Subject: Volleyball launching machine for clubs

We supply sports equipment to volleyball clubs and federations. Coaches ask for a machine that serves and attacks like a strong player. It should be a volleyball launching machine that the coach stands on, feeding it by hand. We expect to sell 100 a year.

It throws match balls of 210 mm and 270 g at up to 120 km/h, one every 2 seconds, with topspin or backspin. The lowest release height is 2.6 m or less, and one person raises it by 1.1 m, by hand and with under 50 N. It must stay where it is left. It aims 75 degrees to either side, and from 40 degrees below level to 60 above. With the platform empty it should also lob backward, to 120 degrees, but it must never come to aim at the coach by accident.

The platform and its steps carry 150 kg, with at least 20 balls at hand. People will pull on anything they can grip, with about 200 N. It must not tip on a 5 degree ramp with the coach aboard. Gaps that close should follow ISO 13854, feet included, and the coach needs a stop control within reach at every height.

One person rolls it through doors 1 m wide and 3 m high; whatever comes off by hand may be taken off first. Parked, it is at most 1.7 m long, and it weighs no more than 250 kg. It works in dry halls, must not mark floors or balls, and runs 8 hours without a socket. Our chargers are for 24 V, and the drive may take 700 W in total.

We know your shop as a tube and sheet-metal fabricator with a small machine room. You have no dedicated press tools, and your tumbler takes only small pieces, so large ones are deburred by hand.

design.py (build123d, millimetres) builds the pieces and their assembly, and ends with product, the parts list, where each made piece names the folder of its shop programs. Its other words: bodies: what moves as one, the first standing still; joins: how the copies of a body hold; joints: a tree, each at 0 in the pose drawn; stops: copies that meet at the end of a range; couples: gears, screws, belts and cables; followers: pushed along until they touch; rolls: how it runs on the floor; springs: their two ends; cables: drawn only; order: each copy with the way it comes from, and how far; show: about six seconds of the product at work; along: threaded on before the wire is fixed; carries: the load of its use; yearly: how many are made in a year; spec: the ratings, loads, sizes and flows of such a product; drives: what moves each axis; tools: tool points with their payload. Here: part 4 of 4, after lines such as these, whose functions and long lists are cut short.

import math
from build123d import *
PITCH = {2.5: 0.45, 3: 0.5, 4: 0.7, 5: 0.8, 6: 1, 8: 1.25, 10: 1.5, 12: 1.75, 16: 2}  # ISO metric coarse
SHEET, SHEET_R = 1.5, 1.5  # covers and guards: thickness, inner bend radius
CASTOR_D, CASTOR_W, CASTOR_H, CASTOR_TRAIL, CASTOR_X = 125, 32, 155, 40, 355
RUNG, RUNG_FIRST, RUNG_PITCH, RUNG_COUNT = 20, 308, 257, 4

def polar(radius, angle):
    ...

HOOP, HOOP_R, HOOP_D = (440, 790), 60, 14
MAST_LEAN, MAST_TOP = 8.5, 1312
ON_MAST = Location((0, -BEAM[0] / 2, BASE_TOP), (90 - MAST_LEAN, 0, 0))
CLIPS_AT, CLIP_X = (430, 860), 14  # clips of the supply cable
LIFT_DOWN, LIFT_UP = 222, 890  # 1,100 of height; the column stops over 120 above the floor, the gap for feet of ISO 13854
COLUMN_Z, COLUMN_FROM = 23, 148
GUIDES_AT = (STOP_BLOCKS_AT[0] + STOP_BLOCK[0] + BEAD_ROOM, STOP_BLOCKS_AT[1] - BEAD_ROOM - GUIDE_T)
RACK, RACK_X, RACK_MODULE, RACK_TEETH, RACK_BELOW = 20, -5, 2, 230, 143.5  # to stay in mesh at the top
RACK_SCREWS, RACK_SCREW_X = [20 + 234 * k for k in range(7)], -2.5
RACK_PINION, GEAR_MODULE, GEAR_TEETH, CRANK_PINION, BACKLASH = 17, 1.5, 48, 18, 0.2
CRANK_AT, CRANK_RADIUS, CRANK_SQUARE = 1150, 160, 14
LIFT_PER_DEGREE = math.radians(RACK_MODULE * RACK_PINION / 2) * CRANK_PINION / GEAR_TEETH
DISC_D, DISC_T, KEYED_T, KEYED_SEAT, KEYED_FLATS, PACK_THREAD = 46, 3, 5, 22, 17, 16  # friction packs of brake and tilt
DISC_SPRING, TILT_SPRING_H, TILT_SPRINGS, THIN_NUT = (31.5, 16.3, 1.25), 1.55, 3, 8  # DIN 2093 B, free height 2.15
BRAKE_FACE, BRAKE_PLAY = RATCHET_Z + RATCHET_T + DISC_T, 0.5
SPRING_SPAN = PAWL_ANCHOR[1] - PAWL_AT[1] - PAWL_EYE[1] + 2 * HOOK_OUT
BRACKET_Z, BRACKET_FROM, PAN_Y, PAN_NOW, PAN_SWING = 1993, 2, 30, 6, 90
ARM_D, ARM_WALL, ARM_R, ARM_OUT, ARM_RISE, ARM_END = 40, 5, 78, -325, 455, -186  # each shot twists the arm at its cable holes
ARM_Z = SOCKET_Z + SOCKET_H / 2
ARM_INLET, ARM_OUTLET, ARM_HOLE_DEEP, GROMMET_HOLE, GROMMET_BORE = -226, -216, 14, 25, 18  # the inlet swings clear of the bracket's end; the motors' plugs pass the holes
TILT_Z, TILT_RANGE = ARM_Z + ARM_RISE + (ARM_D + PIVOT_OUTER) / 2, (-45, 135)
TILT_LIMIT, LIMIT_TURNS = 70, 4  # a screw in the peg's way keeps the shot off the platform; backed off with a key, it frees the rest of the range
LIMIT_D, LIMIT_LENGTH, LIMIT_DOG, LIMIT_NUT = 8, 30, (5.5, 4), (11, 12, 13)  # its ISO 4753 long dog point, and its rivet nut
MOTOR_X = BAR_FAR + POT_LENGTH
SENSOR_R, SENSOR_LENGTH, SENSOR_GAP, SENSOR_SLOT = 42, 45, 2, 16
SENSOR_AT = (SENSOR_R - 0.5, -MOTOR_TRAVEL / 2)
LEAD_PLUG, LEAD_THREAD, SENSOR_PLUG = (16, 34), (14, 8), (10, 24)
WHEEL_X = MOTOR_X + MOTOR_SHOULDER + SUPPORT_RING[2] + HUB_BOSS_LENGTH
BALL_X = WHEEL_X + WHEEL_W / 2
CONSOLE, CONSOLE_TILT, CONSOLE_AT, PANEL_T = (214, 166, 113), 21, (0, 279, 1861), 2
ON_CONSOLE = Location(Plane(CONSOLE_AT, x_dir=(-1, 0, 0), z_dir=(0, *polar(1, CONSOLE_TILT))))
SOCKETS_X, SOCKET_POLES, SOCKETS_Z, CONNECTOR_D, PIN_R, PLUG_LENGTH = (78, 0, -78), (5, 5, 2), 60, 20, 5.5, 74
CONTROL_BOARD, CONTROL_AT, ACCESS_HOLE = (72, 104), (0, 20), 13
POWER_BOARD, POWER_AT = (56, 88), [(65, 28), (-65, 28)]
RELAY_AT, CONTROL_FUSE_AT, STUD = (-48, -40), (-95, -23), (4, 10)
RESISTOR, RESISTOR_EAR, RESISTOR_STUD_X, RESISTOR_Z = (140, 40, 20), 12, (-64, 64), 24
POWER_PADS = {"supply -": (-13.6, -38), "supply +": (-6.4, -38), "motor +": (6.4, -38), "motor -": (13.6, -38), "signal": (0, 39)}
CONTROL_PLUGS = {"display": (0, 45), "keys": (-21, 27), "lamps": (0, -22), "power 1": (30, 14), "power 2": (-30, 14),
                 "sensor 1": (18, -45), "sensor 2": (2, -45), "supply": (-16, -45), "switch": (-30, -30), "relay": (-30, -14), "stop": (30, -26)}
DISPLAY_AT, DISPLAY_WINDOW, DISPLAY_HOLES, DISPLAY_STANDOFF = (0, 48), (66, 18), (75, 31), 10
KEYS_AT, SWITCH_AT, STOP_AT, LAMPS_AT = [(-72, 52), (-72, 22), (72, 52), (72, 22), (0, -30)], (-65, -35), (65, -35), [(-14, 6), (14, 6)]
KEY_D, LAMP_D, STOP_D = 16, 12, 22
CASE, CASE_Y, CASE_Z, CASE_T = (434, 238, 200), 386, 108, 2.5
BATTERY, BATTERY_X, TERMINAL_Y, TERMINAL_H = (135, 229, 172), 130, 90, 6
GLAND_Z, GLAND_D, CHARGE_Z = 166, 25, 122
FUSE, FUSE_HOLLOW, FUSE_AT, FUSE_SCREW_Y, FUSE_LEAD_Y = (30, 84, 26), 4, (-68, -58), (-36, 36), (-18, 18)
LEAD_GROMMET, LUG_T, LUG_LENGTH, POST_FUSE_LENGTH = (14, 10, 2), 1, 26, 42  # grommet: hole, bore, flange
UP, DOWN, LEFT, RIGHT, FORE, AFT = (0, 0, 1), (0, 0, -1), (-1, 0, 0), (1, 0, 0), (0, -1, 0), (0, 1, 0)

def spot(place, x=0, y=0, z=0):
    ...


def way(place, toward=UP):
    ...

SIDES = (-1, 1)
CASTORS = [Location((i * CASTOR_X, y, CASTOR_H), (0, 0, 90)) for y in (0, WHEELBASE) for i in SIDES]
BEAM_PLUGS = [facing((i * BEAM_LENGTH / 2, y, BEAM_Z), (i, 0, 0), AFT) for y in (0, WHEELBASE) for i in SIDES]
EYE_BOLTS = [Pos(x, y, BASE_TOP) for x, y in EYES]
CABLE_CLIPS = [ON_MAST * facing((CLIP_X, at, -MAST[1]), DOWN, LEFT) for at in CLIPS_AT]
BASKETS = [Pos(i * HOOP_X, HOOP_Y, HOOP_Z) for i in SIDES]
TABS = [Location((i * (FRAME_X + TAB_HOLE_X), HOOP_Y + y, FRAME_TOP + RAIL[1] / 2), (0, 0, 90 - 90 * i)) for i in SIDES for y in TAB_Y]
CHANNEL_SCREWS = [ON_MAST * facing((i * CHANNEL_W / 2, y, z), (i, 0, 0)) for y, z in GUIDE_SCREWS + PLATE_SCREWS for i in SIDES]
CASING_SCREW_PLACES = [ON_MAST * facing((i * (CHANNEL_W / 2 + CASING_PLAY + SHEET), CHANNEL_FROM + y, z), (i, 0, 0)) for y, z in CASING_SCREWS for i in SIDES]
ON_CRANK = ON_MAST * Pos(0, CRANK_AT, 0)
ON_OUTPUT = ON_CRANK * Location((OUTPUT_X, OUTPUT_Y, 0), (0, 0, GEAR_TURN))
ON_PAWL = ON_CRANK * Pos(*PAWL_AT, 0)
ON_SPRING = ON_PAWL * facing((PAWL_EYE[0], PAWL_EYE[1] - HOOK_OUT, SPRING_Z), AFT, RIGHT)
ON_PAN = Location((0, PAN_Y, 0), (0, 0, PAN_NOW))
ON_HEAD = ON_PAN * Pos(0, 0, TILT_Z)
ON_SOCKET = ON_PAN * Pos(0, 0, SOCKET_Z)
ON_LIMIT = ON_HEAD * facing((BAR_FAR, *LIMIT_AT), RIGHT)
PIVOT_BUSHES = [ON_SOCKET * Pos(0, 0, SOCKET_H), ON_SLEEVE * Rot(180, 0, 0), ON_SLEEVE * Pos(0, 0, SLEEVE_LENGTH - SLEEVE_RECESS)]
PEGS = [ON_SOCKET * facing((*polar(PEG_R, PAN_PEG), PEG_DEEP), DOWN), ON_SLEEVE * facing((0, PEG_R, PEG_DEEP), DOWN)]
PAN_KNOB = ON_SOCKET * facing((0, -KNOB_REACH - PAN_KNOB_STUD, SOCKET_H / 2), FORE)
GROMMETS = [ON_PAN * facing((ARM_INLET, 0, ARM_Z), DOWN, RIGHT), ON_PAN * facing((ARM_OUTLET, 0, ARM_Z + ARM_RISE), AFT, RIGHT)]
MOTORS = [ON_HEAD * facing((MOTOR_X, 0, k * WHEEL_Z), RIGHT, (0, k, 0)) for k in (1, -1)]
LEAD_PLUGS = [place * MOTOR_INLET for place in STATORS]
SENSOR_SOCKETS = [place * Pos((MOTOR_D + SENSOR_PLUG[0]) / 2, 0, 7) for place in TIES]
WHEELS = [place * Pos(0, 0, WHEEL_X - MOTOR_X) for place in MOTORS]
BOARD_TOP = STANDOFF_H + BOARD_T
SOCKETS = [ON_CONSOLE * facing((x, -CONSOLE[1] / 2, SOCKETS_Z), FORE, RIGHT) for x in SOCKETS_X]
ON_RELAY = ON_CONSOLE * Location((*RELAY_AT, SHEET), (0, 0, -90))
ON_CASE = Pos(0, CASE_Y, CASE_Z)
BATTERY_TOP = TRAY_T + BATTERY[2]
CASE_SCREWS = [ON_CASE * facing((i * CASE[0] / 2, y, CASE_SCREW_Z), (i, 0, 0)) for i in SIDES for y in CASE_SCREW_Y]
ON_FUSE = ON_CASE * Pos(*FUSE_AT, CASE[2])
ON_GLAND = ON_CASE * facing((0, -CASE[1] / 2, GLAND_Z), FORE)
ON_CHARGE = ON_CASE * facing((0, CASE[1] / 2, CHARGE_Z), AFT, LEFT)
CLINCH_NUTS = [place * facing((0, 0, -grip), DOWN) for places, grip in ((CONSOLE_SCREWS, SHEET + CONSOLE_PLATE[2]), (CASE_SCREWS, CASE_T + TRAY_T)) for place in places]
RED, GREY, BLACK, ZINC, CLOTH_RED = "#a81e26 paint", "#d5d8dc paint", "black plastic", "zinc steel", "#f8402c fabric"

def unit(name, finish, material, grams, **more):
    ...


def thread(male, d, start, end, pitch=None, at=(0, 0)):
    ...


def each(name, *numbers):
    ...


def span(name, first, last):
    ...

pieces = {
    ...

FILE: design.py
    "Stop button": unit("latching mushroom stop button M22 x 1.5, 1 NC, 6 A", "red plastic", "PA6", 35, threads=[thread(True, STOP_D, 0, -16, 1.5)]),
    "Stop button nut": unit("panel nut M22 x 1.5", BLACK, "PA6", 2, threads=[thread(False, STOP_D, 0, 6, 1.5)]),
    "Battery": unit("sealed lead-acid battery 12 V 55 Ah, 229 x 135 x 178, M6 terminals", "dark grey plastic", "ABS", 15500,
                    threads=[thread(False, 6, BATTERY[2] + TERMINAL_H, BATTERY[2] + TERMINAL_H - 12, at=(0, j * TERMINAL_Y)) for j in SIDES]),
    "Battery lug": unit("insulated crimp ring terminal M6, 4-6 mm2", "tin", "copper", 2),
    "Post fuse": unit("insulated battery-post fuse link 60 A 32 V, M6 eye and crimp barrel", "#c22a28 plastic", "PA6", 9),
    "Foam pad": unit("self-adhesive pad of firm sponge rubber 60 x 30 x 6, 200 N when squeezed to 4", "black foam", "foam", 3),
    "Fuse holder": unit("fuse holder with cover and 40 A fuse", "#c22a28 plastic", "PA6", 45),
    "Cable gland": unit("cable gland M25 x 1.5, polyamide, for cable 8 to 13", BLACK, "PA6", 22, threads=[thread(True, GLAND_D, 0, -10, 1.5)]),
    "Gland nut": unit("gland lock nut M25 x 1.5", BLACK, "PA6", 3, threads=[thread(False, GLAND_D, 0, 6, 1.5)]),
    "Magnet": {"bought": "MAGNET 6x3"},
    # Screws of ladder, lift and head that have no lock nut are set with removable thread locker; the frame screws to 20 N m.
    **{name: {"bought": standard, "finish": ZINC} for name, standard in {
        "Castor nut": "ISO7040 M12", "Base bolt": "ISO4017 M8x60", "Base washer": "ISO7089 M8", "Base nut": "ISO7040 M8",
        "Frame washer": "ISO7089 M8", "Frame screw": "ISO7380 M8x45", "Bearer screw": "ISO4762 M6x35", "Brace screw": "ISO4762 M8x16", "Clip screw": "ISO7380 M4x8",
        "Channel screw": "ISO10642 M5x16", "Casing screw": "ISO7380 M4x6", "Post screw": "ISO7380 M8x16", "Pack nut": "ISO4035 M16",
        "Crank screw": "ISO4026 M6x12", "Crank nut": "ISO7040 M8", "Rack screw": "ISO10642 M5x25", "Stop screw": "ISO4762 M8x16",
        "Motor screw": "ISO7380 M6x16", "Lid screw": "ISO7380 M5x10",
        "Wheel screw": "ISO4762 M6x20", "Sensor nut": "ISO4035 M8x1", "Strap screw": "ISO7380 M6x20", "Panel screw": "ISO7380 M5x10", "Corner screw": "ISO7380 M5x10",
        "Clinch nut": "CLINCH M6", "Console screw": "ISO4762 M6x12", "Board standoff": "STANDOFF M3x12", "Board screw": "ISO4762 M3x8",
        "Flush stud": "STUD M4x10", "Stud nut": "ISO4032 M4", "Relay screw": "ISO7380 M5x10", "Relay nut": "ISO4032 M5", "Display standoff": "STANDOFF M2.5x10", "Display screw": "ISO4762 M2.5x6",
        "Case screw": "ISO7380 M6x12", "Clamp screw": "ISO4762 M5x16", "Terminal screw": "ISO4017 M6x10", "Fuse screw": "ISO7380 M4x12", "Fuse nut": "ISO4032 M4"}.items()},
}

CONSOLE_PARTS = [
    "Console box-1", "Console panel-1", *span("Console post", 1, 4), *span("Corner screw", 1, 4), *span("Panel screw", 1, 4), *span("Clinch nut", 1, 2), *span("Console screw", 1, 2),
    *span("Heat block", 1, 2), *span("Thermal pad", 1, 2), "Brake resistor-1", "Control fuse-1", *span("Flush stud", 1, 3), *span("Stud nut", 1, 3),
    *span("Board standoff", 1, 12), *span("Board screw", 1, 12), "Control board-1", *span("Power board", 1, 2), "Relay-1", "Relay screw-1", "Relay nut-1",
    *span("Motor socket", 1, 2), "Supply socket-1", *span("Socket nut", 1, 3), *span("Motor plug", 1, 2), "Supply plug-1",
    *span("Display standoff", 1, 4), "Display-1", *span("Display screw", 1, 4),
    *span("Key button", 1, 5), "Main switch-1", *span("Button nut", 1, 6), "Red lamp-1", "Green lamp-1", *span("Lamp nut", 1, 2), "Stop button-1", "Stop button nut-1"]
PAIRED = ("Bar cap", "Motor pot", "Pot floor", "Motor stator", "Motor front bearing", "Motor rear bearing", "Guard disc", "Guard band", "Guard lid",
          "Speed sensor", "Sensor nut", "Sensor socket", "Sensor plug", "Motor lead plug")
WHEEL_NAMES = ("upper wheel", "lower wheel")
CABLE_TIES = ("White cable tie-1", "Black cable tie-1")
SIDE_FRAMES = ("Left side frame-1", "Right side frame-1")

# The tilt's friction disc floats on its pin, and is counted with the head
bodies = {
    "frame": ["Front beam-1"],
    **{f"castor {n}": each("Castor fork", n) for n in range(1, 5)},
    **{f"castor wheel {n}": each("Castor wheel", n) + each("Castor tyre", n) for n in range(1, 5)},
    "crank": ["Crank shaft-1", "Keyed washer-1", "Crank washer-1", "Crank nut-1"],
    "handle": ["Brake hub-1", "Crank-1", "Crank screw-1"],
    "grip": ["Crank grip-1"],
    "ratchet": ["Ratchet-1", *span("Friction disc", 1, 2)],
    "pawl": ["Pawl-1", "Short spring anchor-1"],
    "rack pinion": ["Rack pinion shaft-1", "Lift gear-1", "Gear key-1", "Circlip-1"],
    "column": ["Column-1", "Rack-1", *span("Rack screw", 1, len(RACK_SCREWS)), "Stop screw-1", "Stop nut-1", "Stop lug-1",
               "Top bracket-1", "Bracket plug-1", "Pan spigot-1", "Console plate-1", *CONSOLE_PARTS],
    "arm": ["Pan socket-1", "Arm-1", "Arm cap-1", "Tilt sleeve-1", *span("Pivot bush", 1, 3), "Plain bush-1", "Pan disc-1", *span("Stop peg", 1, 2), *span("Grommet", 1, 2)],
    "pan knob": ["Pan knob-1"],
    "head": ["Head bar-1", "Tilt pin-1", *(c for name in PAIRED for c in each(name, 1, 2)), *span("Motor screw", 1, 8), *span("Screw post", 1, 6), *span("Lid screw", 1, 6),
             *span("Rivet nut", 7, 10), *span("Strap screw", 1, 4), "Ring strap-1", "Ball ring-1", "Aiming handle-1", *CABLE_TIES,
             "Keyed washer-2", "Friction disc-3", *span("Tilt spring", 1, TILT_SPRINGS), *span("Pack nut", 1, 2), "Tilt limit nut-1"],
    "tilt limit": ["Tilt limit screw-1"],
    **{wheel: [f"{name}-{n}" for name in ("Motor rotor", "Support ring", "Wheel hub", "Tread", "Wheel key", "Wheel washer", "Wheel screw")] + span("Magnet", 2 * n - 1, 2 * n)
       for n, wheel in enumerate(WHEEL_NAMES, 1)},
}


def joined(how, piece, *others):
    return [[other, piece, how] for other in others]


joins = [
    *joined("weld", "Front beam-1", "Spine-1", *span("Crush sleeve", 1, 2)), *joined("weld", "Rear beam-1", "Spine-1", *span("Crush sleeve", 3, 8)),
    *joined("press", "Front beam-1", *span("Beam plug", 1, 2)), *joined("press", "Rear beam-1", *span("Beam plug", 3, 4)),
    *joined("weld", "Mast-1", "Foot plate-1", "Mast pad-1", "Lift channel-1", *span("Platform boss", 1, 2)), *joined("press", "Mast-1", "Mast plug-1"),
    *joined("weld", "Lift channel-1", *span("Stop block", 1, 2)), *joined("weld", "Column-1", "Stop nut-1", "Stop lug-1"),
    *joined("crimp", "Spine-1", *span("Rivet nut", 1, 2)), *joined("crimp", "Head bar-1", *span("Rivet nut", 7, 10), "Tilt limit nut-1"), *joined("press", "Battery tray-1", *span("Clinch nut", 3, 6)),
    *joined("weld", "Crank casing-1", "Casing side-1"), *joined("weld", "Brace-1", "Foot plate-2", "Brace plate-1"),
    *joined("weld", "Deck rear bar-1", *span("Deck side rail", 1, 2), *span("Deck bearer", 1, 2), "Deck-1"),
    *joined("press", "Inner gear plate-1", "Small shaft bush-1", "Large shaft bush-1"), *joined("press", "Outer gear plate-1", "Small shaft bush-2", "Brake hub bush-1"),
    *joined("glue", "Ratchet-1", *span("Friction disc", 1, 2)), *joined("glue", "Pan socket-1", "Pan disc-1"),  # bonded linings
    *joined("press", "Top bracket-1", "Pan spigot-1"), *joined("press", "Head bar-1", "Tilt pin-1"),  # and then welded
    *joined("weld", "Top bracket-1", "Column-1", "Pan spigot-1", "Console plate-1"), *joined("press", "Top bracket-1", "Bracket plug-1"),
    *joined("weld", "Arm-1", "Pan socket-1", "Tilt sleeve-1", "Arm cap-1"),
    *joined("press", "Pan socket-1", "Pivot bush-1", "Plain bush-1", "Stop peg-1"), *joined("press", "Tilt sleeve-1", *span("Pivot bush", 2, 3), "Stop peg-2"),
    *joined("weld", "Head bar-1", "Tilt pin-1", *span("Bar cap", 1, 2), *span("Motor pot", 1, 2)),
    *joined("weld", "Ball ring-1", "Ring strap-1", "Aiming handle-1"),
    *joined("press", "Console plate-1", *span("Clinch nut", 1, 2)), *joined("press", "Console box-1", *span("Board standoff", 1, 12), *span("Flush stud", 1, 3)),
    *joined("press", "Console panel-1", *span("Display standoff", 1, 4)),
    *joined("weld", "Battery cover-1", "Carrying handle-1", "Battery cover front-1", "Battery cover back-1"),
    *joined("weld", "Battery tray-1", *span("Clamp post", 1, 2), *span("Battery stop", 1, 4)), *joined("glue", "Battery clamp-1", *span("Foam pad", 1, 2)),
    *joined("rests", "Spine-1", "Battery tray-1"), *joined("rests", "Battery tray-1", *span("Battery", 1, 2)),
    *(join for k in range(1, RUNG_COUNT + 1) for join in joined("press", f"Rung-{k}", *span("Rung pin", 2 * k - 1, 2 * k))),
    *([f"Hoop strut-{k}", f"Hoop tab-{k}", "weld"] for k in range(1, len(TABS) + 1)),
]
for n in (1, 2):
    ends = span("Bag end panel", 2 * n - 1, 2 * n)
    sides = [f"Bag outer panel-{n}", f"Bag inner panel-{n}"]
    joins += [
        *joined("weld", SIDE_FRAMES[n - 1], f"Frame shoe-{n}", f"Mid rail-{n}", *span("Frame spacer", 6 * n - 5, 6 * n)),
        *joined("crimp", SIDE_FRAMES[n - 1], *span("Rivet nut", 2 * n + 1, 2 * n + 2)), *joined("crimp", f"Deck bearer-{n}", f"Rivet nut-{n + 10}"),
        *joined("weld", f"Deck front bar-{n}", f"Deck side rail-{n}", f"Deck bearer-{n}", "Deck-1"),
        *joined("weld", f"Basket hoop-{n}", *span("Hoop tab", 2 * n - 1, 2 * n)),
        *joined("sew", ends[0], *sides), *joined("sew", ends[1], *sides), *joined("sew", f"Bag floor-{n}", *sides),
        *joined("weld", f"Motor pot-{n}", f"Pot floor-{n}"), *([CABLE_TIES[n - 1], f"{held}-{n}", "tie"] for held in ("Motor stator", "Sensor socket")),
        *joined("glue", f"Heat block-{n}", "Console box-1", f"Thermal pad-{n}"),  # heat-conducting adhesive
        *joined("weld", f"Guard band-{n}", f"Guard disc-{n}", *span("Screw post", 3 * n - 2, 3 * n)),
        *joined("overmould", f"Wheel hub-{n}", f"Tread-{n}"), *joined("glue", f"Wheel hub-{n}", *span("Magnet", 2 * n - 1, 2 * n)),
        *joined("glue", f"Motor rotor-{n}", f"Wheel screw-{n}"),  # removable thread locker
    ]

MAST_UP, MAST_OUT, HEAD_RIGHT, HEAD_AFT, PANEL_OUT = way(ON_MAST, AFT), way(ON_MAST), way(ON_HEAD, RIGHT), way(ON_HEAD, AFT), way(ON_CONSOLE)
PAN_RANGE = [-PAN_SWING - PAN_NOW, PAN_SWING - PAN_NOW]
KNOB_LOOSE = {"pan knob": 180}
LIMIT_OPEN = {"tilt limit": LIMIT_TURNS * 360}
BRAKE_OPEN = -360 * BRAKE_PLAY / PITCH[PACK_THREAD]


def back(direction):
    return tuple(-v for v in direction)


def hinge(name, on, at, axis, moves=None, **more):
    return {"name": name, "type": "hinge", "on": on, "moves": moves or name, "at": at, "axis": axis, **more}


joints = [
    *(hinge(f"castor {n}", "frame", spot(place), UP) for n, place in enumerate(CASTORS, 1)),
    *(hinge(f"castor wheel {n}", f"castor {n}", spot(place, CASTOR_TRAIL, 0, CASTOR_D / 2 - CASTOR_H), RIGHT) for n, place in enumerate(CASTORS, 1)),
    hinge("crank", "frame", spot(ON_CRANK), MAST_OUT, range=[-LIFT_DOWN / LIFT_PER_DEGREE, LIFT_UP / LIFT_PER_DEGREE], holds_by=["Keyed washer-1", "Friction disc-1"]),
    {"name": "brake", "type": "screw", "on": "crank", "moves": "handle", "at": spot(ON_CRANK, z=BRAKE_FACE), "axis": MAST_OUT, "pitch": -PITCH[PACK_THREAD], "range": [BRAKE_OPEN, 0]},
    hinge("grip", "handle", spot(ON_CRANK, 0, -CRANK_RADIUS), MAST_OUT),
    hinge("ratchet", "frame", spot(ON_CRANK), MAST_OUT, holds_by=["Pawl-1", "Ratchet-1"]),  # rides on the crank shaft, and turns with it when lifting
    hinge("pawl", "frame", spot(ON_PAWL), MAST_OUT, range=[-10, 0]),
    hinge("rack pinion", "frame", spot(ON_OUTPUT), MAST_OUT),
    {"name": "lift", "type": "slide", "on": "frame", "moves": "column", "at": spot(ON_MAST, 0, GUIDES_AT[1], COLUMN_Z), "axis": MAST_UP, "range": [-LIFT_DOWN, LIFT_UP]},
    hinge("pan", "column", spot(ON_SOCKET), UP, "arm", range=PAN_RANGE, holds_by=["Pan knob-1", "Pan spigot-1"], after=KNOB_LOOSE),
    {"name": "pan knob", "type": "screw", "on": "arm", "moves": "pan knob", "at": spot(PAN_KNOB), "axis": way(PAN_KNOB), "pitch": PITCH[8], "range": [0, 13 * 360], "comes_out": True},
    hinge("tilt", "arm", spot(ON_HEAD), back(HEAD_RIGHT), "head", range=list(TILT_RANGE), holds_by=["Friction disc-3", "Tilt sleeve-1"], after=LIMIT_OPEN),
    {"name": "tilt limit", "type": "screw", "on": "head", "moves": "tilt limit", "at": spot(ON_LIMIT), "axis": HEAD_RIGHT, "pitch": PITCH[LIMIT_D], "range": [0, 17 * 360], "comes_out": True},
    hinge("upper wheel", "head", spot(WHEELS[0]), back(HEAD_RIGHT)),
    hinge("lower wheel", "head", spot(WHEELS[1]), HEAD_RIGHT),
]


def put(names, source=None, travel=30, **more):
    step = {"put": [names] if isinstance(names, str) else names, **more}
    return {**step, "from": source, "travel": travel} if source else step


def fit(name, places, travel=30, first=1):
    """Each copy comes in along its own axis."""
    return [put(f"{name}-{n}", way(place), travel) for n, place in enumerate(places, first)]


def group(name, steps, source=None, travel=30, **more):
    return [{"group": name, "steps": steps}, put("@" + name, source, travel, **more)]


def side_frame_steps(n, out):
    steps = [put(SIDE_FRAMES[n - 1]), put(f"Mid rail-{n}", out), put(f"Frame shoe-{n}", DOWN), put(span("Frame spacer", 6 * n - 5, 6 * n), out, 25),
             put(span("Rivet nut", 2 * n + 1, 2 * n + 2), UP, 15)]
    return group(f"side frame {n}", steps, out, 130) + base_bolt_steps(2 * n + 3, 2 * n + 4)


def base_bolt_steps(first, last):
    return [put(span("Base bolt", first, last), UP, 65), put(span("Base washer", first, last), DOWN), put(span("Base nut", first, last), DOWN)]


def frame_screw_steps(first, last, out):
    return [put(span("Frame washer", first, last), out, 10), put(span("Frame screw", first, last), out, 48)]


def rung_steps(k):
    """A rung is pinned and screwed to the left frame before the next one comes."""
    steps = [put(f"Rung-{k}"), put(f"Rung pin-{2 * k - 1}", LEFT, 15), put(f"Rung pin-{2 * k}", RIGHT, 15)]
    return group(f"rung {k}", steps, RIGHT) + frame_screw_steps(k, k, LEFT)

def basket_steps(n):  # the sleeves are folded over the closed hoop and sewn down there
    hoop = f"Basket hoop-{n}"
    panels = [f"Bag outer panel-{n}", f"Bag inner panel-{n}", *span("Bag end panel", 2 * n - 1, 2 * n)]
    frame = [put(hoop), *(put(span(name, 2 * n - 1, 2 * n), DOWN) for name in ("Hoop tab", "Hoop strut"))]
    return group(f"basket {n}", [*frame, *(put(panel, along=hoop) for panel in panels), put(f"Bag floor-{n}", DOWN, 60)], UP, 500)


def drive_steps(n):
    out = HEAD_RIGHT
    motor = [f"Motor {part}-{n}" for part in ("stator", "rotor", "front bearing", "rear bearing")]
    guard = [put(f"Guard disc-{n}"), put(f"Guard band-{n}", out), put(span("Screw post", 3 * n - 2, 3 * n), out)]
    wheel = [put(f"Wheel hub-{n}"), put(f"Tread-{n}", in_place="poured"), put(span("Magnet", 2 * n - 1, 2 * n), back(out), 10)]
    return [
        put(f"Speed sensor-{n}", out, 50), put(f"Sensor nut-{n}", out, 40), put(motor, back(out), 190), *group(f"guard {n}", guard, out, 60),
        put(span("Motor screw", 4 * n - 3, 4 * n), out), put(f"Sensor socket-{n}", HEAD_AFT), put(CABLE_TIES[n - 1], in_place="tied"),
        put(f"Support ring-{n}", out), put(f"Wheel key-{n}", way(MOTORS[n - 1], RIGHT), 10),
        *group(f"wheel {n}", wheel, out, 190), put(f"Wheel washer-{n}", out, 150), put(f"Wheel screw-{n}", out, 170),
        put(f"Guard lid-{n}", out), put(span("Lid screw", 3 * n - 2, 3 * n), out)]


base_steps = [
    put("Spine-1"), put("Front beam-1", FORE), put("Rear beam-1", AFT), put(span("Crush sleeve", 1, 8), UP, 45),
    put(each("Castor nut", 1, 3), LEFT, 60), put(each("Castor nut", 2, 4), RIGHT, 60),
    *(put([f"Castor {part}-{n}" for part in ("head", "fork", "wheel", "tyre")], DOWN) for n in range(1, 5)),
    *fit("Beam plug", BEAM_PLUGS), put(span("Rivet nut", 1, 2), UP, 15), put(span("Eye bolt", 1, 2), UP)]
mast_steps = [
    put("Mast-1"), put("Foot plate-1", DOWN), put("Mast pad-1", back(MAST_OUT)), put("Platform boss-1", LEFT), put("Platform boss-2", RIGHT),
    put("Lift channel-1", MAST_OUT), put(span("Stop block", 1, 2), MAST_OUT, 80),
    put("Mast plug-1", MAST_UP), put(span("Cable clip", 1, 2), back(MAST_OUT)), put(span("Clip screw", 1, 2), back(MAST_OUT))]
column_steps = [
    put("Column-1"), put("Top bracket-1", UP), put("Pan spigot-1", UP, 40), put("Stop lug-1", RIGHT),
    *group("console plate", [put("Console plate-1"), put(span("Clinch nut", 1, 2), back(PANEL_OUT), 10)], PANEL_OUT),
    put("Stop nut-1", back(MAST_UP)), put("Bracket plug-1", FORE), put("Rack-1", MAST_OUT), put(span("Rack screw", 1, len(RACK_SCREWS)), MAST_OUT)]
gear_steps = [
    put("Inner gear plate-1"), put("Small shaft bush-1", MAST_OUT), put("Large shaft bush-1", back(MAST_OUT)),
    put("Rack pinion shaft-1", back(MAST_OUT), 95), put("Gear key-1", way(ON_OUTPUT, RIGHT), 10), put("Lift gear-1", MAST_OUT, 80), put("Circlip-1", MAST_OUT, 70),
    put("Crank shaft-1", MAST_OUT, 90), put("Keyed washer-1", MAST_OUT, 110),
    *group("ratchet", [put("Ratchet-1"), put("Friction disc-1", back(MAST_OUT)), put("Friction disc-2", MAST_OUT)], MAST_OUT, 110), put("Brake hub-1", MAST_OUT, 110),
    put([*span("Gear post", 1, 3), "Pawl post-1"], MAST_OUT), put(span("Post screw", 1, 4), back(MAST_OUT)),
    put("Circlip-2", MAST_OUT, 50), put("Pawl-1", MAST_OUT, 50), put("Circlip-3", MAST_OUT, 50), put("Short spring anchor-1", MAST_OUT, 40),
    *group("outer plate", [put("Outer gear plate-1"), put(["Small shaft bush-2", "Brake hub bush-1"], back(MAST_OUT)), put("Long spring anchor-1", back(MAST_OUT))], MAST_OUT, 95),
    put(span("Post screw", 5, 8), MAST_OUT), put("Pawl spring-1", MAST_UP, 60)]
platform_steps = [
    put("Deck rear bar-1"), put(span("Deck side rail", 1, 2) + span("Deck bearer", 1, 2), FORE), put(span("Deck front bar", 1, 2), FORE), put("Deck-1", UP),
    put(span("Rivet nut", 11, 12), DOWN, 15)]
arm_steps = [
    put("Arm-1"), put("Pan socket-1", HEAD_RIGHT), put("Tilt sleeve-1", UP), put("Arm cap-1", HEAD_RIGHT),
    *fit("Pivot bush", PIVOT_BUSHES, 20), put("Plain bush-1", DOWN, 20), put("Pan disc-1", DOWN, 10), *fit("Stop peg", PEGS, 20),
    *fit("Grommet", GROMMETS, 15)]  # the motor cables are drawn through on the bench, small plugs first, and the slit grommets close round them
head_steps = [
    put("Head bar-1"), put("Bar cap-1", DOWN), put("Bar cap-2", UP), put("Tilt pin-1", back(HEAD_RIGHT), 40),
    put(span("Motor pot", 1, 2), HEAD_RIGHT), put(span("Pot floor", 1, 2), HEAD_RIGHT), put([*span("Rivet nut", 7, 10), "Tilt limit nut-1"], HEAD_RIGHT, 15), *drive_steps(1), *drive_steps(2),
    *group("ball ring", [put("Ball ring-1"), put("Ring strap-1", back(HEAD_RIGHT)), put("Aiming handle-1", HEAD_AFT)], path=[way(ON_HEAD, (10, 0, 0)), way(ON_HEAD, (0, 200, 0))]),
    put(span("Strap screw", 1, 4), HEAD_RIGHT, 25), put("Tilt limit screw-1", HEAD_RIGHT, 40)]
box_steps = [
    put("Console box-1"), put(span("Board standoff", 1, 12) + ["Flush stud-3"], back(PANEL_OUT), 15), put(span("Flush stud", 1, 2), way(SOCKETS[0]), 15),
    put("Brake resistor-1", path=[way(ON_CONSOLE, (0, 12, 0)), way(ON_CONSOLE, (0, 0, 115))]),
    put(span("Stud nut", 1, 2), path=[way(ON_CONSOLE, (0, 12, 0)), way(ON_CONSOLE, (0, 0, 100))]),
    put(["Relay-1", "Control fuse-1", *span("Heat block", 1, 2)], PANEL_OUT, 115), put("Relay screw-1", back(PANEL_OUT)),
    put(["Relay nut-1", "Stud nut-3", *span("Thermal pad", 1, 2)], PANEL_OUT, 115),
    put(["Control board-1", *span("Power board", 1, 2)], PANEL_OUT, 110), put(span("Board screw", 1, 12), PANEL_OUT, 110),
    put([*span("Motor socket", 1, 2), "Supply socket-1"], way(SOCKETS[0])), put(span("Socket nut", 1, 3), path=[way(ON_CONSOLE, (0, 20, 0)), way(ON_CONSOLE, (0, 0, 80))]),
    put(span("Console post", 1, 4), PANEL_OUT, 115), put(span("Corner screw", 1, 4), back(PANEL_OUT), 15)]
panel_steps = [
    put("Console panel-1"), put(span("Display standoff", 1, 4), PANEL_OUT, 15), put("Display-1", back(PANEL_OUT)), put(span("Display screw", 1, 4), back(PANEL_OUT)),
    put([*span("Key button", 1, 5), "Main switch-1", "Red lamp-1", "Green lamp-1", "Stop button-1"], PANEL_OUT, 50),
    put([*span("Button nut", 1, 6), *span("Lamp nut", 1, 2), "Stop button nut-1"], back(PANEL_OUT), 50)]
cover_steps = [
    put("Battery cover-1"), put("Battery cover front-1", FORE), put("Battery cover back-1", AFT), put("Carrying handle-1", UP), put(span("Lead grommet", 1, 2), UP, 10),
    put("Fuse holder-1", UP), put(span("Fuse screw", 1, 2), UP), put(span("Fuse nut", 1, 2), DOWN), put("Cable gland-1", FORE), put("Gland nut-1", AFT),
    put("Charge socket-1", AFT), put("Socket nut-4", FORE), put("Socket cap-1", AFT, 15)]
case_steps = [
    put("Battery tray-1"), put(span("Clamp post", 1, 2) + span("Battery stop", 1, 4), UP), *fit("Clinch nut", CLINCH_NUTS[2:], 15, first=3), put(span("Battery", 1, 2), UP, 100),
    *group("battery clamp", [put("Battery clamp-1"), put(span("Foam pad", 1, 2), DOWN)], UP), put(span("Clamp screw", 1, 2), UP),
    put(["Post fuse-1", *span("Battery lug", 1, 3)], UP), put(span("Terminal screw", 1, 4), UP),
    *group("battery cover", cover_steps, UP, 205), *fit("Case screw", CASE_SCREWS)]

order = [
    *base_steps,
    *group("mast", mast_steps, UP), *base_bolt_steps(1, 2),
    *group("brace", [put("Brace-1"), put("Foot plate-2", DOWN), put("Brace plate-1", MAST_OUT)], AFT, 100),
    put(span("Brace screw", 1, 4), back(MAST_OUT), 18), *base_bolt_steps(3, 4),
    put(span("Column guide", 1, 2), MAST_OUT, 80), *fit("Channel screw", CHANNEL_SCREWS[:8]),
    *group("column", column_steps, MAST_UP, MAST_TOP), put("Stop screw-1", LEFT),
    *group("gear unit", gear_steps, MAST_OUT, 60), *fit("Channel screw", CHANNEL_SCREWS[8:], first=9),
    *group("casing", [put("Crank casing-1"), put("Casing side-1", RIGHT)], MAST_OUT, 185), *fit("Casing screw", CASING_SCREW_PLACES),
    put(["Crank-1", "Crank grip-1"], MAST_OUT, 45), put("Crank screw-1", MAST_UP), put("Crank washer-1", MAST_OUT), put("Crank nut-1", MAST_OUT),
    *side_frame_steps(1, LEFT), *group("platform", platform_steps, UP, 250), *frame_screw_steps(5, 6, LEFT),
    put(span("Bearer washer", 1, 2), DOWN, 10), put(span("Bearer screw", 1, 2), DOWN, 40),
    *(step for k in range(1, RUNG_COUNT + 1) for step in rung_steps(k)), *side_frame_steps(2, RIGHT), *frame_screw_steps(7, 12, RIGHT),
    *group("arm", arm_steps, UP, 60), put("Pan knob-1", way(PAN_KNOB), 20),
    *group("head", head_steps, HEAD_RIGHT, 115),
    *(put(copy, back(HEAD_RIGHT), 100) for copy in ("Friction disc-3", "Keyed washer-2", *span("Tilt spring", 1, TILT_SPRINGS), *span("Pack nut", 1, 2))),
    *fit("Motor lead plug", LEAD_PLUGS, 15), *fit("Sensor plug", SENSOR_SOCKETS, 15),
    *group("console", box_steps, PANEL_OUT), put(span("Console screw", 1, 2), PANEL_OUT, 125),
    *group("panel", panel_steps, PANEL_OUT, 50), put(span("Panel screw", 1, 4), PANEL_OUT), put([*span("Motor plug", 1, 2), "Supply plug-1"], way(SOCKETS[0]), 15),
    *group("battery case", case_steps, UP, 100),
    *basket_steps(1), *basket_steps(2), put(span("Basket knob", 1, 4), UP),
]


def cable(d, finish, *legs):
    """Each leg: a body, the place that its points are given in, and the points."""
    return {"d": d, "finish": finish, "through": [[body, spot(place, *point)] for body, place, points in legs for point in points]}


def motor_cable(n, lead, loop_points, head_points):
    """One loop below the console gives way to the pan, another behind the head to the tilt."""
    side, low, top = (-4.1, 4.1)[n], ARM_Z, ARM_Z + ARM_RISE
    bend = ARM_R - polar(ARM_R, 45)[0]
    in_arm = [(ARM_INLET + 14, side - 8, low - 62), (ARM_INLET + 2, side, low - 22), (ARM_INLET - 9, side, low - 2), (ARM_INLET - 33, side, low + 9),
              (ARM_OUT + bend, side, low + bend), *((ARM_OUT, side, low + ARM_R + k * (ARM_RISE - 2 * ARM_R) / 4) for k in range(5)), (ARM_OUT + bend, side / 2, top - bend - side),
              (ARM_OUT + ARM_R - 6, -5, top - side), (ARM_OUTLET - 4, 3, top - side), (ARM_OUTLET, 24, top - side), lead]
    return cable(8, CABLE_GREY, ("column", SOCKETS[n], [(0, 0, PLUG_LENGTH + 2.5), (0, 0, PLUG_LENGTH + 30)]), ("column", WORLD, loop_points), ("arm", ON_PAN, in_arm),
                 ("head", ON_HEAD, head_points), ("head", LEAD_PLUGS[n], [(0, 0, LEAD_PLUG[1] + 16), (0, 0, LEAD_PLUG[1])]))


def sensor_lead(n):
    """From the sensor, inside the pot and through the bar's window, to its socket on the motor's can."""
    in_pot = [(*SENSOR_AT, WHEEL_X - MOTOR_X - SENSOR_GAP - SENSOR_LENGTH), (*SENSOR_AT, -36)]
    in_pot += [(*polar(40, angle), z) for angle, z in ([(-5, -60)], [(-45, -52), (-90, -56), (-135, -60), (-168, -70)])[n]]
    return cable(3, CABLE_GREY, ("head", MOTORS[n], in_pot), ("head", SENSOR_SOCKETS[n], [(-3, 0, -85), (-3, 0, -52), (0, 0, -SENSOR_PLUG[1])]))


def sensor_branch(n):
    """The motor cable's three thin cores leave it behind its plug."""
    k = (1, -1)[n]
    return cable(3, CABLE_GREY, ("head", SENSOR_SOCKETS[n], [(0, 0, SENSOR_PLUG[1]), (4, 2 * k, SENSOR_PLUG[1] + 14), (20, 22 * k, SENSOR_PLUG[1] + 22), (24, 48 * k, SENSOR_PLUG[1] + 16)]),
                 ("head", LEAD_PLUGS[n], [(0, 0, LEAD_PLUG[1])]))


def service_loop(side):
    """Two turns of a battery lead between the batteries: the cover lifts off and stands beside the tray with its leads on."""
    turn = [polar(LOOP_R, 90 + 60 * k) for k in range(1, 13)]
    return [(side * (52 - 2.8 * k), LOOP_AT[0] + y, LOOP_AT[1] + z) for k, (y, z) in enumerate(turn)]


def wire(d, finish, *points):
    return cable(d, finish, ("column", ON_CONSOLE, points))


def rise(point, by):
    return (*point[:2], point[2] + by)


def pad(n, name):
    return POWER_AT[n][0] + POWER_PADS[name][0], POWER_AT[n][1] + POWER_PADS[name][1], BOARD_TOP


def plug(name):
    return CONTROL_AT[0] + CONTROL_PLUGS[name][0], CONTROL_AT[1] + CONTROL_PLUGS[name][1], BOARD_TOP


def pin(n, k, out=0):
    x, z = polar(PIN_R, 360 * k / SOCKET_POLES[n])
    return SOCKETS_X[n] + x, -CONSOLE[1] / 2 + 18 + out, SOCKETS_Z + z


def relay_tab(x, y):
    return spot(ON_CONSOLE.inverse() * ON_RELAY, x, y - 22, 36)


def fuse_tab(y):
    return CONTROL_FUSE_AT[0], CONTROL_FUSE_AT[1] - 21 + y, SHEET + 36


def resistor_lead(up, *points):
    end = (RESISTOR_EAR - RESISTOR[0] / 2, RESISTOR[2] / 2 + SHEET - CONSOLE[1] / 2, RESISTOR_Z + up)
    return wire(4, WIRE_BLACK, end, *points)


def arch(start, end, height):
    """From one upright terminal to another."""
    middle = lambda k: (start[0] + k * (end[0] - start[0]), start[1] + k * (end[1] - start[1]), height)
    return start, middle(0.25), middle(0.75), end


def to_panel(d, name, at, deep):
    """Each wire has a turn to spare, so that the panel is held clear of the box while it is plugged in."""
    tabs = (at[0], at[1], CONSOLE[2] + PANEL_T - deep)
    first = math.degrees(math.atan2(plug(name)[1] - SPARE_AT[1], plug(name)[0] - SPARE_AT[0]))
    last = first + 180 + (math.degrees(math.atan2(at[1] - SPARE_AT[1], at[0] - SPARE_AT[0])) - first - 180) % 360
    turn = [polar(SPARE_R, first + k * (last - first) / 7) for k in range(1, 7)]
    spare = [(SPARE_AT[0] + x, SPARE_AT[1] + y, 52 + 2 * k) for k, (x, y) in enumerate(turn)]
    return wire(d, WIRE_BLACK, plug(name), rise(plug(name), 20), *spare, rise(tabs, -12), tabs)


def to_socket(d, finish, start, n, k):
    return wire(d, finish, start, rise(start, 20), pin(n, k, 18), pin(n, k))


WORLD = Location()
CABLE_GREY, WIRE_RED, WIRE_BLACK = "#c9cbcd rubber", "red rubber", "black rubber"
TERMINAL_Z, SUPPLY_START, OVER_CLAMP = BATTERY_TOP + TERMINAL_H + 4, (0, 30 - CASE[1] / 2, GLAND_Z), CASE[2] - CASE_T - 5
LOOP_R, LOOP_AT, SPARE_R, SPARE_AT = 34, (-62, 130), 30, (0, 20)
RELAY_IN, RELAY_REST, RELAY_OUT = relay_tab(8, 0), relay_tab(0, 0), relay_tab(-8, 0)

# Rails: 24 V from two 12 V batteries in series, through the 60 A fuse on the plus post and the 40 A fuse on the cover, to the charger's socket
#   and to the supply cable (2 x 4 mm2).
#   24 V drive, which the controller holds to 2 x 12 A: through the relay to the power boards. The relay's coil is fed through the main switch
#   and the stop button; the control board drops it under 21 V or 2 s after a wheel has jammed, and never restarts by itself.
#   Start: each power board charges its capacitors through resistors, which spares the relay's contact, and then bridges these.
#   Stop: the dropped relay cuts the drives off the battery and lays the brake resistor across them. Each motor drives 30 A at most through it
#   and its lower transistor's diode, with no help from the controller: half speed after 5 s, a tenth after 15 s.
#   24 V control, 3 A fuse at its tap. 5 V, 0.5 A: the control board's converter, behind the main switch. 12 V and 5 V, 20 mA: each power board's own.
# Upper motor: Power board-1 (a half bridge that drives and brakes; a comparator cuts each pulse at 33 A in the winding; 25 A fuse),
#   Motor socket-1, first motor cable (2 x 2.5 mm2 and three screened cores), Motor lead plug-1.
# Lower motor: Power board-2, Motor socket-2, second motor cable, Motor lead plug-2. Sockets and cables are wired alike; this motor's brush leads
#   are crossed inside it, so each wheel throws forward whichever socket its cable is in.
# Speed sensors: Sensor socket and Sensor plug, the screened cores, the control board's sensor inputs. Display, keys and lamps: their plugs on the control board.
#   There a lead fits only headers of its own pin-out: supply JST VH, main switch XH, stop button Micro-Fit, relay NV; sensors PH, power boards XH.
# Terminal boots, blade receptacles and the boards' small plugs are left out
cables = [
    cable(5, WIRE_RED, ("frame", ON_CASE, [(x, TERMINAL_Y, TERMINAL_Z) for x in (LUG_LENGTH - BATTERY_X, 0, BATTERY_X - LUG_LENGTH)])),
    cable(5, WIRE_RED, ("frame", ON_CASE, [(POST_FUSE_LENGTH - BATTERY_X, -TERMINAL_Y, TERMINAL_Z), (-66, -TERMINAL_Y, TERMINAL_Z), (-54, -TERMINAL_Y, 170),
                                           *service_loop(-1)[1:], (-36, -76, 178), (-58, -76, 184)]), ("frame", ON_FUSE, [(0, FUSE_LEAD_Y[0], -4), (0, FUSE_LEAD_Y[0], FUSE_HOLLOW)])),
    cable(5, WIRE_RED, ("frame", ON_FUSE, [(0, FUSE_LEAD_Y[1] - 2, FUSE_HOLLOW), (0, FUSE_LEAD_Y[1] - 2, -4), (10, FUSE_LEAD_Y[1] - 2, -16)]),
          ("frame", ON_CASE, [(-30, -44, GLAND_Z + 14), (-6, -62, GLAND_Z + 6), SUPPLY_START])),
    cable(5, WIRE_BLACK, ("frame", ON_CASE, [(BATTERY_X - LUG_LENGTH, -TERMINAL_Y, TERMINAL_Z), (66, -TERMINAL_Y, TERMINAL_Z), (54, -TERMINAL_Y, 170),
                                             *service_loop(1)[1:], SUPPLY_START])),
    # The charger's two leads begin and end in the cover, and pass over the clamp.
    cable(4, WIRE_RED, ("frame", ON_FUSE, [(0, FUSE_LEAD_Y[1] + 2.5, FUSE_HOLLOW), (0, FUSE_LEAD_Y[1] + 2.5, -4), (12, FUSE_LEAD_Y[1] + 4, -13)]),
          ("frame", ON_CASE, [(-24, -32, OVER_CLAMP - 2), (-8, -14, OVER_CLAMP), (-8, 16, OVER_CLAMP), (-7, 40, 172), (-6, 56, 134)]), ("frame", ON_CHARGE, [(PIN_R, 0, -40), (PIN_R, 0, -18)])),
    cable(4, WIRE_BLACK, ("frame", ON_CASE, [SUPPLY_START, (5, -62, GLAND_Z + 8), (8, -36, OVER_CLAMP - 3), (8, -14, OVER_CLAMP), (8, 16, OVER_CLAMP), (7, 40, 172), (6, 56, 134)]),
          ("frame", ON_CHARGE, [(-PIN_R, 0, -40), (-PIN_R, 0, -18)])),
    cable(9, CABLE_GREY, ("frame", ON_CASE, [SUPPLY_START]), ("frame", ON_GLAND, [(0, 0, z) for z in (0, 20, 34)]),
          ("frame", WORLD, [(-25, 200, 258), (-98, 185, 205), (-157, 170, 154), (-173, 145, 94), (-126, 105, 55), (-70, 75, 110), (-56, 62, 190), (-22, 50, 330)]),
          *(("frame", clip, [(CLIP_X, y, 6.2) for y in (-12, 12)]) for clip in CABLE_CLIPS),
          ("frame", WORLD, [(7, 141, 1082), (34, 158, 1104), (62, 174, 1082), (68, 177, 1030), (68, 173, 880), (70, 168, 700)]),  # the lift's slack hangs behind the mast
          ("column", WORLD, [(84, 182, 618), (108, 212, 612), (116, 228, 690), (100, 226, 900), (52, 214, 1110)]), ("frame", WORLD, [(-16, 212, 1195), (-49, 230, 1260), (-50, 268, 1325)]),
          ("column", WORLD, [(-15, 334, 1449), (50, 404, 1590)]), ("column", SOCKETS[2], [(0, 0, PLUG_LENGTH + 30), (0, 0, PLUG_LENGTH + 2.5)])),
    motor_cable(0, (ARM_OUTLET + 2, 62, TILT_Z - 26), [(-92, 375, 1600), (-115, 259, 1532), (-140, 143, 1524), (-180, 21, 1588), (-184, -38, 1720), (-190, -40, 1859)],
                [(-204, 120, 24), (-236, 104, 86)]),
    motor_cable(1, (ARM_OUTLET + 8, 62, TILT_Z - 44), [(-25, 390, 1595), (-70, 290, 1525), (-125, 150, 1515), (-192, 9, 1592), (-200, -37, 1720), (-205, -36, 1858)],
                [(-186, 120, -36), (-170, 172, -66), (-200, 170, -104), (-238, 116, -102)]),
    *(lead(n) for lead in (sensor_lead, sensor_branch) for n in (0, 1)),
    resistor_lead(-10, (-72, -68, 16), (-70, -60, 40), rise(RELAY_REST, 14), RELAY_REST), resistor_lead(10, (-68, -66, 40), pin(2, 0, 12), pin(2, 0)),
    wire(4, WIRE_RED, pin(2, 1), rise(pin(2, 1, 10), -5), RELAY_IN),
    *(wire(4, WIRE_RED, *arch(RELAY_OUT, pad(n, "supply +"), 48 - 2 * n)) for n in (0, 1)),
    *(to_socket(4, WIRE_BLACK, pad(n, "supply -"), 2, 0) for n in (0, 1)),
    *(to_socket(3.5, finish, pad(n, name), n, k) for n in (0, 1) for finish, name, k in ((WIRE_RED, "motor +", 2), (WIRE_BLACK, "motor -", 0))),
    *(to_socket(1.2, CABLE_GREY, plug(f"sensor {n + 1}"), n, k) for n in (0, 1) for k in (1, 3, 4)),
    wire(4, WIRE_RED, *arch(RELAY_IN, fuse_tab(-8), 48)), wire(1.6, WIRE_RED, *arch(plug("supply"), fuse_tab(8), 54)), to_socket(1.6, WIRE_BLACK, plug("supply"), 2, 0),
    *(wire(1.6, WIRE_BLACK, *arch(plug("relay"), relay_tab(0, y), 50)) for y in (-9, 9)),
    *(wire(3, CABLE_GREY, *arch(plug(f"power {n + 1}"), pad(n, "signal"), 44)) for n in (0, 1)),
    to_panel(3, "display", DISPLAY_AT, DISPLAY_STANDOFF + 1.6),
    *(to_panel(1.6, name, (at[0] + i * d / 4, at[1]), deep) for name, places, d, deep in (
        ("keys", KEYS_AT, KEY_D, 33), ("lamps", LAMPS_AT, LAMP_D, 29), ("switch", [SWITCH_AT], KEY_D, 33), ("stop", [STOP_AT], STOP_D, 47)) for at in places for i in SIDES),
    # The elastic cord over the battery case; its hooks are left out
    cable(8, "black fabric", ("frame", EYE_BOLTS[0], [(0, 0, 23)]), ("frame", ON_CASE, [(44, y * (CASE[1] / 2 - 2), CASE[2] + 5) for y in (-1, -0.8, 0.8, 1)]), ("frame", EYE_BOLTS[1], [(0, 0, 23)])),
]

OPERATOR, HAND, BALLS = 1500, 200, 35  # newtons

product = {
    "name": "Two-wheel volleyball launcher on a platform ladder",
    "yearly": 100,
    "pieces": pieces,
    "bodies": bodies,
    "joins": joins,
    "joints": joints,
    "stops": [
        {"joint": "lift", "at": LIFT_UP, "between": ["Stop screw-1", "Stop block-1"]},
        {"joint": "lift", "at": -LIFT_DOWN, "between": ["Stop lug-1", "Stop block-2"]},
        *({"joint": "pan", "at": end, "between": ["Stop peg-1", "Top bracket-1"]} for end in PAN_RANGE),
        *({"joint": "tilt", "at": end, "between": ["Stop peg-2", "Head bar-1"]} for end in TILT_RANGE),  # with the limit screw home, as drawn, the peg meets that at TILT_LIMIT
        {"joint": "tilt limit", "at": 0, "between": ["Tilt limit screw-1", "Tilt limit nut-1"]},
        {"joint": "brake", "at": 0, "between": ["Brake hub-1", "Friction disc-2"]}, {"joint": "brake", "at": BRAKE_OPEN, "between": ["Brake hub-1", "Crank washer-1"]},
        {"joint": "pan knob", "at": 0, "between": ["Pan knob-1", "Pan spigot-1"]}],
    "couples": [
        {"follows": "rack pinion", "drive": "crank", "ratio": -CRANK_PINION / GEAR_TEETH, "between": ["Lift gear-1", "Crank shaft-1"]},
        {"follows": "lift", "drive": "rack pinion", "ratio": -math.radians(RACK_MODULE * RACK_PINION / 2), "between": ["Rack-1", "Rack pinion shaft-1"]}],
    "followers": [{"joint": "pawl", "between": ["Pawl-1", "Ratchet-1"], "toward": 1}],
    "springs": [{"copy": "Pawl spring-1", "from": ["pawl", spot(ON_SPRING)], "to": ["frame", spot(ON_SPRING, z=SPRING_SPAN)]}],
    "rolls": {"along": FORE, "wheels": [[f"castor wheel {n}", f"Castor tyre-{n}"] for n in range(1, 5)]},
    "drives": [{"joint": wheel, "by": [f"Motor stator-{n}", f"Motor rotor-{n}"], "rated": 0.9, "peak": 1.7, "speed": 3700 * 6} for n, wheel in enumerate(WHEEL_NAMES, 1)],
    "tools": [{"on": "Ball ring-1", "at": spot(ON_HEAD, BALL_X), "payload_kg": 0.27}],
    "carries": [{"on": ["Deck-1"], "newtons": OPERATOR}, {"on": ["Rung-2"], "newtons": OPERATOR}, {"on": ["Basket hoop-1"], "newtons": BALLS}],
    "cables": cables,
    "order": order,
    "show": [
        {"move": {"roll": 400}, "seconds": 1},
        {"move": {"crank": 4950, "ratchet": 4950}, "seconds": 2},
        {"move": {"pan knob": 180}, "seconds": 0.3},
        {"move": {"pan": -50, "tilt": 40, "upper wheel": 720, "lower wheel": 720}, "seconds": 1.2},
        {"move": {"pan": 45, "tilt": -15, "upper wheel": 2160, "lower wheel": 2160}, "seconds": 1.5},
        {"move": {"pan knob": 0, "upper wheel": 4320, "lower wheel": 4320}, "seconds": 1, "steady": True}],
    "spec": {
        "size": [1650, 1500, 2870], "volts": 24, "watts": 700,  # the height is that with the lift as drawn
        "grams": 220000,
        "work": [{"drive": "crank", "by": "hand", "out": "lift", "travel": LIFT_DOWN + LIFT_UP, "newtons": 500}],  # column, console and head
        "loads": [
            {"on": "Aiming handle-1", "newtons": HAND, "way": DOWN}, {"on": "Aiming handle-1", "newtons": HAND, "way": HEAD_RIGHT},
            {"on": "Basket hoop-2", "newtons": HAND, "way": DOWN, "at": spot(BASKETS[1], HOOP[0] / 2)},
            {"on": "Crank grip-1", "newtons": HAND, "way": RIGHT}]},
}
